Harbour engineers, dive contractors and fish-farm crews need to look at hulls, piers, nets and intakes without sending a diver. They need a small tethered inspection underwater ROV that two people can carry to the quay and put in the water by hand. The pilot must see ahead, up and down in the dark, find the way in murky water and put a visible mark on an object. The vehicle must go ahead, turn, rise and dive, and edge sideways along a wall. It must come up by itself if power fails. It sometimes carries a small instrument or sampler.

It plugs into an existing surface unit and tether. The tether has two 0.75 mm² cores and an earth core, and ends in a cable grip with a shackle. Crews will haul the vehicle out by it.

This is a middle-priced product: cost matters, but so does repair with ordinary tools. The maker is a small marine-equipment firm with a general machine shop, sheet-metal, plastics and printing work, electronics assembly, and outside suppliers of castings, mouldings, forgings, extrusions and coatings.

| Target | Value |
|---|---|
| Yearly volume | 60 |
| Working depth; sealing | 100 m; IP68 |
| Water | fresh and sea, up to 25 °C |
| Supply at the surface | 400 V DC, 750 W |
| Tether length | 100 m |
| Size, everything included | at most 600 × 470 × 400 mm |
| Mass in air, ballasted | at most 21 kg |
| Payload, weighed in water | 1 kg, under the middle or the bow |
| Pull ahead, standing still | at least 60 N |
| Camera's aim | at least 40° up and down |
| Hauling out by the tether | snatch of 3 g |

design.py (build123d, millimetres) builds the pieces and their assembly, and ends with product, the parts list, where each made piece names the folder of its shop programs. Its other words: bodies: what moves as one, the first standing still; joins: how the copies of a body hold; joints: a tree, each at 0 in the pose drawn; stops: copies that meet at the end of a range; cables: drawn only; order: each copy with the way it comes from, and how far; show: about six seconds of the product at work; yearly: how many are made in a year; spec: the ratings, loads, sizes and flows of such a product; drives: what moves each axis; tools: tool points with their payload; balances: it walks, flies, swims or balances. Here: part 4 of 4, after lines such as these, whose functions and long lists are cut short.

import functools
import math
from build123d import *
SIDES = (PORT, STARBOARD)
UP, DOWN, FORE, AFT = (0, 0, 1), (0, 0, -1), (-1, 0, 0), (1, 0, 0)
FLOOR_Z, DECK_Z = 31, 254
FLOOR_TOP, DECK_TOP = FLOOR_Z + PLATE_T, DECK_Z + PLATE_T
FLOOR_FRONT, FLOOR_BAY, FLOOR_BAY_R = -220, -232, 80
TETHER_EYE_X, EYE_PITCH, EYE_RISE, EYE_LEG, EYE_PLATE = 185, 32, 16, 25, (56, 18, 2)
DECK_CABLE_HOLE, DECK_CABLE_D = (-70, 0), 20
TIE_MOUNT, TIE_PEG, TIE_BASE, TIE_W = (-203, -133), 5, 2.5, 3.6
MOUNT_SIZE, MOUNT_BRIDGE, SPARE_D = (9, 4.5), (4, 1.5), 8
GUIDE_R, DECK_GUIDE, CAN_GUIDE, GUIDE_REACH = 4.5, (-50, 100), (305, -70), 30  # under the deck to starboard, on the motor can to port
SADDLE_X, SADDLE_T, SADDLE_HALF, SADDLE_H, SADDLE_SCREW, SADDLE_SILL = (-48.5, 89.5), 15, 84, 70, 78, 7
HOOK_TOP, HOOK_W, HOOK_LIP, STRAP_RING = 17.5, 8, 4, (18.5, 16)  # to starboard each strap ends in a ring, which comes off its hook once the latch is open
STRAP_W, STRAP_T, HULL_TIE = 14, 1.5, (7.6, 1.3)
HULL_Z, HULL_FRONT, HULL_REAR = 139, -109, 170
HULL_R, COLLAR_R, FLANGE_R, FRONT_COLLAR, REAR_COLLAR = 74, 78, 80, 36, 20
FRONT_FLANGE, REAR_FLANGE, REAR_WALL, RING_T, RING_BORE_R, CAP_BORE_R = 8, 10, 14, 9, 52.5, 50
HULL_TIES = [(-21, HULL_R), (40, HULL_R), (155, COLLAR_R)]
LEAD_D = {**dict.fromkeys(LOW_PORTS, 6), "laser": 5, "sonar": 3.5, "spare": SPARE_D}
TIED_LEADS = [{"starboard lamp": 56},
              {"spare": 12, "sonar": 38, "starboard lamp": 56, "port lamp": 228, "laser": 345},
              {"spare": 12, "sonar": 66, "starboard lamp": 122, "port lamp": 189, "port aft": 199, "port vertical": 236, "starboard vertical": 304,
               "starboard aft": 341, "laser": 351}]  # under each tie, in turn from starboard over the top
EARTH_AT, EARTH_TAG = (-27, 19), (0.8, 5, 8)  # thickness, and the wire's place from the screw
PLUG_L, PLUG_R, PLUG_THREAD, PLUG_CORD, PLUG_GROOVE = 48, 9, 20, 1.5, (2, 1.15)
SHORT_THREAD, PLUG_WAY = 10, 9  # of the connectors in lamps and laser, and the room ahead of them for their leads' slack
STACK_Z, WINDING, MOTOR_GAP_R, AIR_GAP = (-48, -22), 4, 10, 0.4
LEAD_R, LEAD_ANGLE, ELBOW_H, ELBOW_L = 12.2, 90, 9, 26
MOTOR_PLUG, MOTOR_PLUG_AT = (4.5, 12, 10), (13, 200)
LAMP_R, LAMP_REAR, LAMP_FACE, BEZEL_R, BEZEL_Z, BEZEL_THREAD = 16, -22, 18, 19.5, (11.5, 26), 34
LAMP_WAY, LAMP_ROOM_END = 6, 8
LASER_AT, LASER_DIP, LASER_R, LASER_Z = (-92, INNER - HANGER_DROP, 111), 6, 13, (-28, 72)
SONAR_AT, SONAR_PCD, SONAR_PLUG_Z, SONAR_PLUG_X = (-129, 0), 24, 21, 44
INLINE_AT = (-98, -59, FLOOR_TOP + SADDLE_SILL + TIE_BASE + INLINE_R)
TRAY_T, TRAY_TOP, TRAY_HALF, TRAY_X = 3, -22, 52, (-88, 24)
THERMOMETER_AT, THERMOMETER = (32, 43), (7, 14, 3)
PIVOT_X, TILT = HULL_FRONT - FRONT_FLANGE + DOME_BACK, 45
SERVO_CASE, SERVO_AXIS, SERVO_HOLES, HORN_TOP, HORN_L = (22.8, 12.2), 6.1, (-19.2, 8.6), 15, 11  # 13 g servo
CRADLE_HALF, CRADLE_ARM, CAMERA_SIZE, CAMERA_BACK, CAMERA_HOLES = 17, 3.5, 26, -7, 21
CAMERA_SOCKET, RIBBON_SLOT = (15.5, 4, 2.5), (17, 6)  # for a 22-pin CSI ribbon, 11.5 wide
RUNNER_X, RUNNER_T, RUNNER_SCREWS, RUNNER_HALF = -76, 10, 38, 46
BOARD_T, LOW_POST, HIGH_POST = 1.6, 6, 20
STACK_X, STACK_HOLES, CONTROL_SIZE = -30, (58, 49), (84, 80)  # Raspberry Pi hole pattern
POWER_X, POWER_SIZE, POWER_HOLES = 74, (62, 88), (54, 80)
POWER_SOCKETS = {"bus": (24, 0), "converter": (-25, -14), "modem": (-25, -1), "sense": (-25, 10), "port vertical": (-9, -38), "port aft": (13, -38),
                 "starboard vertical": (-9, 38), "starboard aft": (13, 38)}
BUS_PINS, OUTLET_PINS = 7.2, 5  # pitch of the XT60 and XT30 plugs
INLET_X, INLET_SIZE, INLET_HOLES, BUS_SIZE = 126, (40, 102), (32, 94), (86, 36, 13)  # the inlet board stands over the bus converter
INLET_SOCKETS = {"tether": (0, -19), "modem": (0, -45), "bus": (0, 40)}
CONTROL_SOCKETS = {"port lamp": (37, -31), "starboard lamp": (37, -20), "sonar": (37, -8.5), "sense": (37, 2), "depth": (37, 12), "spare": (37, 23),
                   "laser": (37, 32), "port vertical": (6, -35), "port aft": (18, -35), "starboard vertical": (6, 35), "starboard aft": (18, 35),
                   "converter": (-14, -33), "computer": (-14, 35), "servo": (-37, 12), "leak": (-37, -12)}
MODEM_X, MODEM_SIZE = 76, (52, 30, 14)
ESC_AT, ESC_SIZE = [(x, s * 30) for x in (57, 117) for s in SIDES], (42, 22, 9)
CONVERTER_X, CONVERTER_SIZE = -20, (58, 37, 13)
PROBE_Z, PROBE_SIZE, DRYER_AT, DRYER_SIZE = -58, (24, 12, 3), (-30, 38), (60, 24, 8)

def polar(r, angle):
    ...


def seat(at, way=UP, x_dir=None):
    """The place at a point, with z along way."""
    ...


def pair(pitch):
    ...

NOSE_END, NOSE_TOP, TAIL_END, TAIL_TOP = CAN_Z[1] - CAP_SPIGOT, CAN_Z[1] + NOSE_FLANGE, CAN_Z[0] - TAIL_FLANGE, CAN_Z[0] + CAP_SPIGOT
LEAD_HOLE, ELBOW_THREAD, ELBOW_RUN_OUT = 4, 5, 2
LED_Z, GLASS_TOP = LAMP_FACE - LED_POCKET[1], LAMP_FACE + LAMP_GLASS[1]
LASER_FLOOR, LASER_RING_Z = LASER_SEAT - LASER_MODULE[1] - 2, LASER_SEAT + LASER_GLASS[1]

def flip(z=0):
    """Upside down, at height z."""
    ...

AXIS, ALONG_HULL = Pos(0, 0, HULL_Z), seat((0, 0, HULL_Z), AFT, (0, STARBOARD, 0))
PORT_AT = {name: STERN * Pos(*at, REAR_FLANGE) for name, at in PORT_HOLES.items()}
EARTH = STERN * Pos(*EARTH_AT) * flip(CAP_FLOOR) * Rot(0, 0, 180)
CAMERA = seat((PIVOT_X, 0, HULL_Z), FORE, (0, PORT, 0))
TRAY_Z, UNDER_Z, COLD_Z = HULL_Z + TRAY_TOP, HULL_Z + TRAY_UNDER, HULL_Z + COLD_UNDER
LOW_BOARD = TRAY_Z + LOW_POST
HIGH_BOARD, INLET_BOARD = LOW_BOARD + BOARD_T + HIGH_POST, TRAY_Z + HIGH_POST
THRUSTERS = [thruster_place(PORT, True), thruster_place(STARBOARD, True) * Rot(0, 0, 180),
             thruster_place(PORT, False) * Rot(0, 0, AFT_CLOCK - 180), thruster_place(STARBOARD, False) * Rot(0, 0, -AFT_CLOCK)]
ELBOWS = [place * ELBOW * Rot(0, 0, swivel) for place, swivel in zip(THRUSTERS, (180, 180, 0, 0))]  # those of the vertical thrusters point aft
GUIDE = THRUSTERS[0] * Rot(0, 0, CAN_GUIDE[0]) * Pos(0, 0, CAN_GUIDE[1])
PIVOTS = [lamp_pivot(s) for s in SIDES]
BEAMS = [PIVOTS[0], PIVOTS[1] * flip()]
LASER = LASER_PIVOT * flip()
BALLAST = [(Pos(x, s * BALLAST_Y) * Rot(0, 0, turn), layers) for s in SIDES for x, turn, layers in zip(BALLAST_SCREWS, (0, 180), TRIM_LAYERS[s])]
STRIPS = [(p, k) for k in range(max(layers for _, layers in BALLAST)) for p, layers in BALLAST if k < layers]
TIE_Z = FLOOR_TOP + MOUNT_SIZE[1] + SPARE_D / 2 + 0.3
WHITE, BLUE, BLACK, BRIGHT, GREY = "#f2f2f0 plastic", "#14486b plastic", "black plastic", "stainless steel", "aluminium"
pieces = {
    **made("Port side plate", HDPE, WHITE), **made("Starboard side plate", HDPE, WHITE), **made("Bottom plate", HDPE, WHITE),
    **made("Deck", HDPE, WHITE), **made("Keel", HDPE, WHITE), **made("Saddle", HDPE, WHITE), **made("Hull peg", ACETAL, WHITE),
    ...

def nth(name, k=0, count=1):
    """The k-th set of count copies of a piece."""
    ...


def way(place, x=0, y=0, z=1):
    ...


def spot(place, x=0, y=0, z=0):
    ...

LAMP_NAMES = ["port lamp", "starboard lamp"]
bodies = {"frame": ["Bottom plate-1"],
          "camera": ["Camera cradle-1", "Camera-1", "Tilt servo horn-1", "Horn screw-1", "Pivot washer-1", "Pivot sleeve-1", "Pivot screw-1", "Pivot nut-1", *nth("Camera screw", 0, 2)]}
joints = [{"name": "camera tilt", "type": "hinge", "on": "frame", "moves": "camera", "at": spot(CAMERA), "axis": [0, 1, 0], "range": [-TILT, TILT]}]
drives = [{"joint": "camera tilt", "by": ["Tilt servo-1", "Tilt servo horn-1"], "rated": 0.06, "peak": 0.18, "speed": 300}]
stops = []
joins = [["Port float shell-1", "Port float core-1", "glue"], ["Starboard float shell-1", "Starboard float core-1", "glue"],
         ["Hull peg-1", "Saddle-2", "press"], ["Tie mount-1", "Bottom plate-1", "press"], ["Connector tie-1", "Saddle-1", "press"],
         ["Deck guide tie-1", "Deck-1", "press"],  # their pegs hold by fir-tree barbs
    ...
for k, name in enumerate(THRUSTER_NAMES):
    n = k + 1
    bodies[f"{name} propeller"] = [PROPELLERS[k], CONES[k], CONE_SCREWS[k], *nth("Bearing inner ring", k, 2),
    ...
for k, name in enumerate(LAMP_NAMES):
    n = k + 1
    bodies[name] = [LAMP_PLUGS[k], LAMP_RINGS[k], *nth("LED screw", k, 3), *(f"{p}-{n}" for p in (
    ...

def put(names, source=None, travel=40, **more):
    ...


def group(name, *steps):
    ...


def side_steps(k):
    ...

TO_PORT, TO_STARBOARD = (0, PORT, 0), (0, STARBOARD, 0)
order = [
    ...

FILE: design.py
    group("hull", put("Hull tube-1"), put("@chassis", AFT, 310), put(nth("Bond washer", 0, 15)[9:], AFT, 10), put(nth("Rear cap screw", 0, 6), AFT, 25),
          put("@bow", FORE, 45), put(nth("Bond washer", 2, 3), FORE, 10), put(nth("Front cap screw", 0, 3), FORE, 35),
          put(["Anode-1", "Anode sleeve-1"], FORE, 10), put("Anode screw-1", FORE, 40)),
    side_steps(0), side_steps(1),
    group("deck", put("Deck-1"), put([f"Barrel nut-{n}" for n in range(7, 15)], UP, 15), put("@bracket 1", DOWN, 10), put("@bracket 2", DOWN, 10),
          put(nth("Lamp bracket screw", 0, 4), UP, 25), put(nth("Lamp bracket nut", 0, 4), DOWN, 10),
          *(step for k in (0, 1) for step in (put(f"@{LAMP_NAMES[k]}", way(PIVOTS[k], -1, 0, 0), 15), put(f"Lamp washer-{k + 1}", way(PIVOTS[k], 1, 0, 0), 12),
                                              put(f"Lamp disc spring-{k + 1}", way(PIVOTS[k], 1, 0, 0), 12), put(f"Lamp nut-{k + 1}", way(PIVOTS[k], 1, 0, 0), 12))),
          put("Sonar-1", UP, 10), put(nth("Sonar washer", 0, 3), DOWN, 10), put(nth("Sonar screw", 0, 3), DOWN, 25),
          put(["Port float core-1", "Starboard float core-1"], UP, 60), put(["Port float shell-1", "Starboard float shell-1"], UP, 80),
          put(nth("Float stud", 0, 4), UP, 115), put(nth("Float washer", 0, 4), UP, 15), put(nth("Float nut", 0, 4), UP, 15),
          put("Tether eye-1", UP, 30), put(nth("Deck washer", 0, 6), DOWN, 15), put(nth("Deck nut", 0, 6), DOWN, 15), put("Deck guide tie-1", DOWN, 10)),
    *(group(f"ballast stud {n}", put(f"Ballast stud-{n}"), put(f"Ballast jam nut-{n}", UP, 15), put(f"Ballast nut-{n}", UP, 10), put(f"Ballast washer-{n}", DOWN, 45))
      for n in range(1, len(BALLAST) + 1)),
    put("Bottom plate-1"), put(nth("Barrel nut", 0, 6) + nth("Keel nut", 0, 2) + ["Tie mount-1"], UP, 15),
    put("Keel-1", DOWN, 10), put(nth("Keel washer", 0, 2), DOWN, 15), put(nth("Keel screw", 0, 2), DOWN, 45),
    *(put(f"@ballast stud {n}", UP, 45) for n in range(1, len(BALLAST) + 1)),
    *(put(strip, DOWN, 35) for strip in nth("Trim strip", 0, len(STRIPS))), put(nth("Ballast washer", 1, 4), DOWN, 35), put(nth("Trim nut", 0, 4), DOWN, 35),
    put(nth("Saddle", 0, 2), UP, 10), put(nth("Saddle washer", 0, 4), DOWN, 10), put(nth("Saddle screw", 0, 4), DOWN, 35), put("Hull peg-1", UP, 25),
    put(nth("Saddle insert", 0, 4), TO_PORT, 15), put(nth("Toggle latch", 0, 2), TO_PORT, 10), put(nth("Latch screw", 0, 4), TO_PORT, 25),
    put(nth("Saddle insert", 1, 4), TO_STARBOARD, 15), put(nth("Strap hook", 0, 2), TO_STARBOARD, 10), put(nth("Latch screw", 1, 4), TO_STARBOARD, 15),
    put("@hull", UP, 60), put(nth("Strap ring", 0, 2), path=[[0, 0, -HOOK_LIP - 0.5], [0, 25, 0]]), put(nth("Hull strap", 0, 2), in_place="threaded"),
    put("Inline connector-1", FORE, 110), put("Connector tie-1", in_place="tied"),
    put("@Port side", TO_PORT, 120), put(nth("Frame screw", 0, 3), TO_PORT), put("@Starboard side", TO_STARBOARD, 120), put(nth("Frame screw", 1, 3), TO_STARBOARD),
    put("@deck", UP, 120), put([f"Frame screw-{n}" for n in range(7, 11)], TO_PORT), put([f"Frame screw-{n}" for n in range(11, 15)], TO_STARBOARD),
    put(["Front hull tie-1", "Rear hull tie-1", "Stern hull tie-1", "Can guide tie-1", "Lead tie-1"], in_place="tied")]

# ---------------------------------------------------------------- cables


def cable(d, *corners, bend=0, body="frame", end="frame", finish="black rubber"):
    """A lead from one body to another, led round corners, each rounded to the radius bend, or as far as its legs allow."""
    points = [Vector(c) for c in corners]
    legs = [b - a for a, b in zip(points, points[1:])]
    turns = [0] + [math.tan(math.radians(a.get_angle(b)) / 2) for a, b in zip(legs, legs[1:])] + [0]
    through = [(points[0], legs[0].normalized())]
    for k in range(1, len(legs)):
        reach = turns[k] * min(bend or 3.3 * d, *(legs[i].length / (turns[i] + turns[i + 1]) for i in (k - 1, k)))
        through += [(points[k] + leg.normalized() * s * reach, leg.normalized()) for s, leg in ((-1, legs[k - 1]), (1, legs[k]))]
    last = (points[-1], legs[-1].normalized())
    through = [p for k, p in enumerate(through) if k == 0 or (p[0] - through[k - 1][0]).length > 3 and (p[0] - last[0]).length > 1] + [last]
    return {"d": d, "finish": finish,
            "through": [[end if k else body, [round(v, 1) for v in at], [round(v, 3) for v in along]] for k, (at, along) in enumerate(through)]}


def on_side(side, *corners):
    return [(x, side * y, z) for x, y, z in corners]


def leaving(place, length, lead):
    """A plug's tip, and a corner straight out of it."""
    return spot(place, z=length), spot(place, z=length + lead)


def plugged(name, lead):
    return leaving(PORT_AT[name], PLUG_L, lead)[::-1]


def from_port(name, lead):
    return leaving(PORT_AT[name] * flip(), PLUG_THREAD, lead)


def from_power(name, rise, pin=(0, 0)):
    x, y = POWER_SOCKETS[name]
    return leaving(Pos(POWER_X + x + pin[0], y + pin[1], LOW_BOARD), BOARD_T, rise)


def from_inlet(name, rise):
    x, y = INLET_SOCKETS[name]
    return leaving(Pos(INLET_X + x, y, INLET_BOARD), BOARD_T, rise)


def from_control(name, rise):
    x, y = CONTROL_SOCKETS[name]
    return leaving(Pos(STACK_X + x, y, HIGH_BOARD), BOARD_T, rise)


def from_elbow(k, lead):
    return leaving(ELBOWS[k] * seat((0, 0, ELBOW_H), AFT), ELBOW_L, lead)


def slack(place, r, start, end, count):
    """Corners of a lead that is wound at radius r, from one (angle, z) to another."""
    steps = [[a + (b - a) * k / count for a, b in zip(start, end)] for k in range(count + 1)]
    return [spot(place, *polar(r, angle), z) for angle, z in steps]


def on_hull(name, k, x, lift=0):
    """A corner in line with a lead's place under a hull tie."""
    return spot(ALONG_HULL, *polar(HULL_TIES[k][1] + LEAD_D[name] / 2 + lift, TIED_LEADS[k][name]), x)


def tied(name, k, start):
    """Corners before and behind a hull tie."""
    return on_hull(name, k, start), on_hull(name, k, HULL_TIES[k][0] + 16)


def climbing(name, r, angle, count):
    """Corners from under the hull up its starboard side, and aft under the rear tie."""
    return *slack(ALONG_HULL, r, (287, CLIMB_X[name]), (angle, CLIMB_X[name]), count), *tied(name, 1, CLIMB_X[name])


def over_strap(name):
    """A corner on the rear strap, halfway round between the rear and the stern tie."""
    first, second = (leads[name] for leads in TIED_LEADS[1:])
    return spot(ALONG_HULL, *polar((HULL_R + LEAD_D[name] / 2) / math.cos(math.radians(second - first) / 2) + 2 * STRAP_T, (first + second) / 2), SADDLE_X[1])


def astern(name):
    """Corners under the stern tie, over the cap's flange, and round into the plug as closely as the lead bends."""
    x, reach, lift = HULL_TIES[2][0], 3.1 * LEAD_D[name], FLANGE_R - COLLAR_R + 0.5
    return (on_hull(name, 2, x - 18), on_hull(name, 2, x + 7), on_hull(name, 2, HULL_REAR + 1, lift),
            on_hull(name, 2, HULL_REAR + REAR_FLANGE + PLUG_L + reach, lift), *plugged(name, reach))


def feed(name, side, pin, x):
    """Corners from a pin of a thruster's outlet, round the cold plate's edge, into its speed controller at x."""
    start, top = from_power(name, 24, (pin, 0))
    return start, top, *on_side(side, (top[0], TRAY_HALF + 4, top[2]), (x + pin, TRAY_HALF + 4, ESC_Z), (x + pin, 41, ESC_Z))


CLIMB_X = {"sonar": -8, "spare": 9, "laser": 18}
RED, YELLOW = "red plastic", "yellow plastic"
CORES = ((0, RED), (180, BLACK))  # plus and return of a flying lead, half a turn apart
BUS_END, MOTOR_LEAD_Z = BUS_SIZE[0] / 2, TAIL_TOP + 7.5
ESC_Z, MODEM_Z, GUIDE_Z = COLD_Z - ESC_SIZE[2] / 2, COLD_Z - 9, DECK_Z - TIE_BASE - GUIDE_R
BUS_CORE, FEED_CORE = 4.8, 2.2  # silicone, 4 and 0.75 mm2

# Rails
#   400 V, 2 A (5 A peak): the surface unit (isolating supply, switch, stop button, insulation monitor) > 100 m of 2 x 0.75 mm2 with earth, 4.7 ohm
#     > tether connector > inlet board: 6.3 A fuse, varistor, the modem's coupling, chokes, bleeder > bus converter, by a lead that stays 20 from the tube.
#     The stop button cuts this rail, and with it every drive; the control board also idles the thrusters one second after the link is lost.
#   Earth: tether connector > its own screw in the rear cap > six screws > tube > three screws > dome ring > six screws > front cap. Their threads and seats are masked
#     from anodising, and each head bears on a serrated washer. Every hull is tested at 10 A: 0.1 ohm at most from the earth pin to tube, caps, ring and anode.
#   48 V, 16 A (38 A peak): bus converter, good for 40 A > two cores of 4 mm2 > power board. It stands at 50 V idle, 48 V at full power and 46 V at peak.
#   12 V, 8 A: power board (3.15 A fuse; a diode and a capacitor carry it while a thruster's fuse opens) > converter > control board, fused at 6.3 A.
#   5 V, 2 A and 3.3 V, 0.1 A: the control board's regulators.
# Loads
#   Thrusters, 4 x 3.3 A (9 A peak): power board outlet with its own 10 A fuse > 2 x 0.75 mm2 > speed controller > bulkhead connector > elbow > motor plug > stator;
#     a pulse lead from the control board to each.
#   Lamps, 2 x 0.85 A (kept short while the depth sensor reads air), laser, spare outlet (0.85 A) and sonar: 12 V, each through its own electronic breaker
#     on the control board, which switches the plus side and trips at 1.4 A. The sonar also has RS-485.
#   Tilt servo with its potentiometer: 5 V and a pulse from the control board. Depth sensor (I2C), leak probe and the 48 V divider: its inputs.
#   Computer: 5 V and a serial line from the control board, the camera's ribbon on its CSI socket, Ethernet to the modem, whose line goes to the inlet board.
#     The cold plate's thermometer is on its header; it cuts thrust back above 70 C.
cables = [
    cable(LEAD_D["port lamp"], *leaving(BEAMS[0] * flip(), PLUG_L - LAMP_REAR, 33), (-22, -158, 195), *(spot(GUIDE, GUIDE_REACH, 0, z) for z in (7, -14)),
          (-30, -122, 102), (-20, -66, 78), *tied("port lamp", 1, 10), (76, -66, 79), (106, -66, 79), *astern("port lamp"), bend=25, body="port lamp"),
    cable(LEAD_D["starboard lamp"], *leaving(BEAMS[1] * flip(), PLUG_L - LAMP_REAR, 11), (DECK_GUIDE[0], 138, GUIDE_Z), (DECK_GUIDE[0], 78, GUIDE_Z), (-84, 96, 195),
          on_hull("starboard lamp", 0, -62, 5), on_hull("starboard lamp", 0, -33), on_hull("starboard lamp", 1, 58), over_strap("starboard lamp"),
          *astern("starboard lamp"), bend=25, body="starboard lamp"),
    cable(LEAD_D["sonar"], *leaving(Pos(*SONAR_AT, DECK_TOP + SONAR_PLUG_Z) * Rot(0, 90, 0), SONAR_PLUG_X, 15), (*DECK_CABLE_HOLE, 238), (-92, -50, 214), (-103, -80, 170),
          (-104, -82, 122), (-103, -62, 84), (-104, -42, 62), (-80, -41, 53), (-38, -41, 53), (CLIMB_X["sonar"], -41, 49), *climbing("sonar", 85, 372, 2),
          over_strap("sonar"), *astern("sonar"), bend=35),
    cable(LEAD_D["laser"], *leaving(LASER * flip(), PLUG_L - LASER_Z[0], 16), (0, 122, 80), (-72, 96, 84), (-82, 30, 54), (-99, -33, 50), (-60, -33, 53.5), (-42, -33, 53.5),
          (-26, -33, 61), (CLIMB_X["laser"], -33, 61), *climbing("laser", 84, 320, 1), *astern("laser"), bend=16.5),
    cable(SPARE_D, INLINE_AT, (-122, *INLINE_AT[1:]), (TIE_MOUNT[0], -110, TIE_Z), (TIE_MOUNT[0], -168, TIE_Z), (-155, -160, 49), (-118, -108, 26), (-22, -92, 25),
          (CLIMB_X["spare"], -62, 50), *climbing("spare", 94, 335, 1), over_strap("spare"), *astern("spare"), bend=27),
    cable(4, *from_port("tether", 12.5), (147.5, 0, 164), *from_inlet("tether", 25.4)[::-1], finish=RED),
    cable(2, spot(PORT_AT["tether"], -3, 0, -PLUG_THREAD), spot(PORT_AT["tether"], -3, 0, -PLUG_THREAD - 9),
          *leaving(EARTH * Pos(EARTH_TAG[1], 0, 0), EARTH_TAG[2], 7)[::-1], finish="green plastic"),
    cable(3, *from_inlet("bus", 20), (154, 40, 158.6), (154, 40, 123), (INLET_X + BUS_SIZE[1] / 2, 40, 123), finish=RED),
    cable(2, *from_inlet("modem", 14), (151, -45, 152.6), (151, -46, 96.5), (140, -9, 97), (122, -9, MODEM_Z), (MODEM_X + MODEM_SIZE[0] / 2, -9, MODEM_Z), finish=YELLOW),
    *(cable(BUS_CORE, (x, -BUS_END, 124), (x, -58, 124), (x, -58, LOW_BOARD + BOARD_T + rise), *from_power("bus", rise, (0, pin))[::-1], finish=colour)
      for x, rise, pin, colour in zip((116, 134), (38, 43), pair(BUS_PINS), (BLACK, RED))),
    cable(2, *leaving(Pos(*THERMOMETER_AT, TRAY_Z) * Pos(0, 5), THERMOMETER[2], 10), (-10, 42, 130), (-10, 27, 130), finish=YELLOW),
    cable(3.5, *from_power("converter", 24), (28, -11, 148.6), (28, -11, 107), (CONVERTER_X + CONVERTER_SIZE[0] / 2, -11, 107), finish=RED),
    cable(2.5, *from_power("modem", 18), (33.5, -3, 142.6), (33.5, -6, MODEM_Z), (MODEM_X - MODEM_SIZE[0] / 2, -6, MODEM_Z), finish=RED),
    cable(2, *from_power("sense", 34), *from_control("sense", 12.4)[::-1], finish=YELLOW),
    cable(2.5, (MODEM_X - MODEM_SIZE[0] / 2, 10, MODEM_Z), (35, 10, MODEM_Z), (35, 13, 131), (STACK_X + 54.5, 13, 131), finish="blue plastic"),
    cable(4, *from_control("converter", 20), (-44, -59, 166.2), (-44, -59, 105), (-44, -CONVERTER_SIZE[1] / 2, 105), bend=12.5, finish=RED),
    cable(3, *from_control("computer", 16), (-44, 55, 162.2), (-44, 55, 130), (-44, 27, 130), finish=RED),
    cable(3, *from_control("servo", 16), (-80, 42, 162.2), (-88, 42, 150), (PIVOT_X + SERVO_CASE[1] / 2, 42, 150)),  # three cores in one sheath
    cable(2, *from_control("leak", 16), (-58, -57, 162.2), (-58, -57, 105), (-56, -9, 81), (RUNNER_X + RUNNER_T / 2 + PROBE_SIZE[2], -9, 81), finish=YELLOW),
    # The ribbon lies along the tilt axis, and bends only the easy way, in a loop that takes up the tilt.
    cable(0.3, *leaving(CAMERA * flip(), CAMERA_SOCKET[2] - CAMERA_BACK, 12.5), (-86, 0, 165), (-76, 0, 165), (-76, 0, 127.5), (STACK_X - 30, 0, 127.5),
          bend=5, body="camera", finish="white plastic"),
    cable(2.5, *from_control("sonar", 42.8), *from_port("sonar", 60)[::-1], finish=YELLOW),
    cable(2, *from_control("depth", 20.2), *from_port("depth", 40)[::-1], finish=YELLOW),
    *(cable(3, *from_control(name, 26.9), *from_port(name, 100)[::-1]) for name in ("starboard lamp", "spare")),  # two cores each
    *(cable(1.2, *slack(LASER, 3.5, (a, LASER_Z[0] + SHORT_THREAD), (a + 720, LASER_FLOOR), 12), finish=colour) for a, colour in CORES),
    *(cable(1.2, *slack(beam, 3.5, (a, LAMP_REAR + SHORT_THREAD), (a + 360, LAMP_ROOM_END - 2), 6), spot(beam, *polar(1, a + 60), LED_Z), body=name, end=name, finish=colour)
      for beam, name in zip(BEAMS, LAMP_NAMES) for a, colour in CORES)]
for place in THRUSTERS:
    (r, angle), top = MOTOR_PLUG_AT, STACK_Z[0] - WINDING
    cables += [cable(2.5, *slack(place, LEAD_R, (LEAD_ANGLE, TAIL_END + ELBOW_THREAD), (LEAD_ANGLE, MOTOR_LEAD_Z), 1),
                     *slack(place, r + 1, (angle - 60, MOTOR_LEAD_Z), (angle - 25, MOTOR_LEAD_Z), 1)),
               cable(2.5, *slack(place, r + 1, (angle + 25, MOTOR_LEAD_Z), (angle + 225, MOTOR_LEAD_Z + 3), 5), spot(place, *polar(r, angle + 260), top))]
for k, (side, hand, low) in enumerate(zip(SIDES, ("port", "starboard"), ("port lamp", "laser"))):
    vertical, aft = f"{hand} vertical", f"{hand} aft"
    cables += [
        cable(LEAD_D[vertical], *from_elbow(k, 18.5), *on_side(side, (64, 56, 64), (108, 56, 64)), *astern(vertical)),
        cable(LEAD_D[aft], *from_elbow(k + 2, 22), *on_side(side, (120, 112, 108)), *astern(aft)),
        cable(4, *from_port(aft, 5), *on_side(side, (143, 38, ESC_Z), (ESC_AT[-1][0] + ESC_SIZE[0] / 2, 38, ESC_Z))),
        cable(4, *from_port(vertical, 30), *on_side(side, (66, 30, 86), (66, 30, COLD_Z - ESC_SIZE[2])), bend=30),
        *(cable(FEED_CORE, *feed(name, side, pin, x), finish=colour) for name, x in ((aft, 103), (vertical, 65)) for pin, colour in zip(pair(OUTLET_PINS), (RED, BLACK))),
        cable(2, *from_control(aft, 14), *on_side(side, (-12, 53.5, 160.2), (20, 53.5, 140), (111, 53.5, 122), (111, 53.5, ESC_Z), (111, 41, ESC_Z)), finish=YELLOW),
        cable(2, *from_control(vertical, 14), *on_side(side, (-24, 54, 160.2), (-10, 54, 135), (44, 54, 124), (44, 54, ESC_Z), (44, 41, ESC_Z)), finish=YELLOW),
        cable(3, *from_control(low, 16), *on_side(side, (30, 47, 162.2)), *from_port(low, 108)[::-1])]


# Each pair turns against itself: the port propellers are right-handed, and their axes point up and aft.
DIVE = {"port vertical thruster": -1080, "starboard vertical thruster": 1080}
AHEAD = {"port aft thruster": -1440, "starboard aft thruster": 1440}
RISE_AND_TURN = {**dict.fromkeys(DIVE, 0), "port aft thruster": -2880, "starboard aft thruster": 0}

product = {
    "name": "Small inspection underwater", "yearly": 60, "balances": True,
    "pieces": pieces, "bodies": bodies, "joins": joins, "joints": joints, "stops": stops, "drives": drives, "cables": cables, "order": order,
    "tools": [{"on": "Bottom plate-1", "at": [FLOOR_BAY + FLOOR_BAY_R + 20, 0, FLOOR_TOP], "payload_kg": 1}],  # in water, in place of trim strips
    "show": [{"move": {"port lamp aim": -20, "starboard lamp aim": -20}, "seconds": 0.8},
             {"light": True, "seconds": 0.4},
             {"move": {**DIVE, "camera tilt": -40}, "seconds": 1.7, "steady": True},
             {"move": {**AHEAD, "camera tilt": 40}, "seconds": 1.7, "steady": True},
             {"move": {**RISE_AND_TURN, "camera tilt": 0}, "seconds": 1.7, "steady": True}],
    "spec": {"size": [518, 410, 360], "grams": 17300, "volts": 400, "watts": 750, "ip": 68, "depth_m": 100,
             # Hauled out by the tether's eye, with a snatch of 3 g; she hangs 48 degrees bow down
             "loads": [{"on": "Tether eye-1", "newtons": 560, "way": [0.743, 0, 0.669], "at": [TETHER_EYE_X + 12, 0, DECK_TOP + EYE_RISE + 11]}]},
}
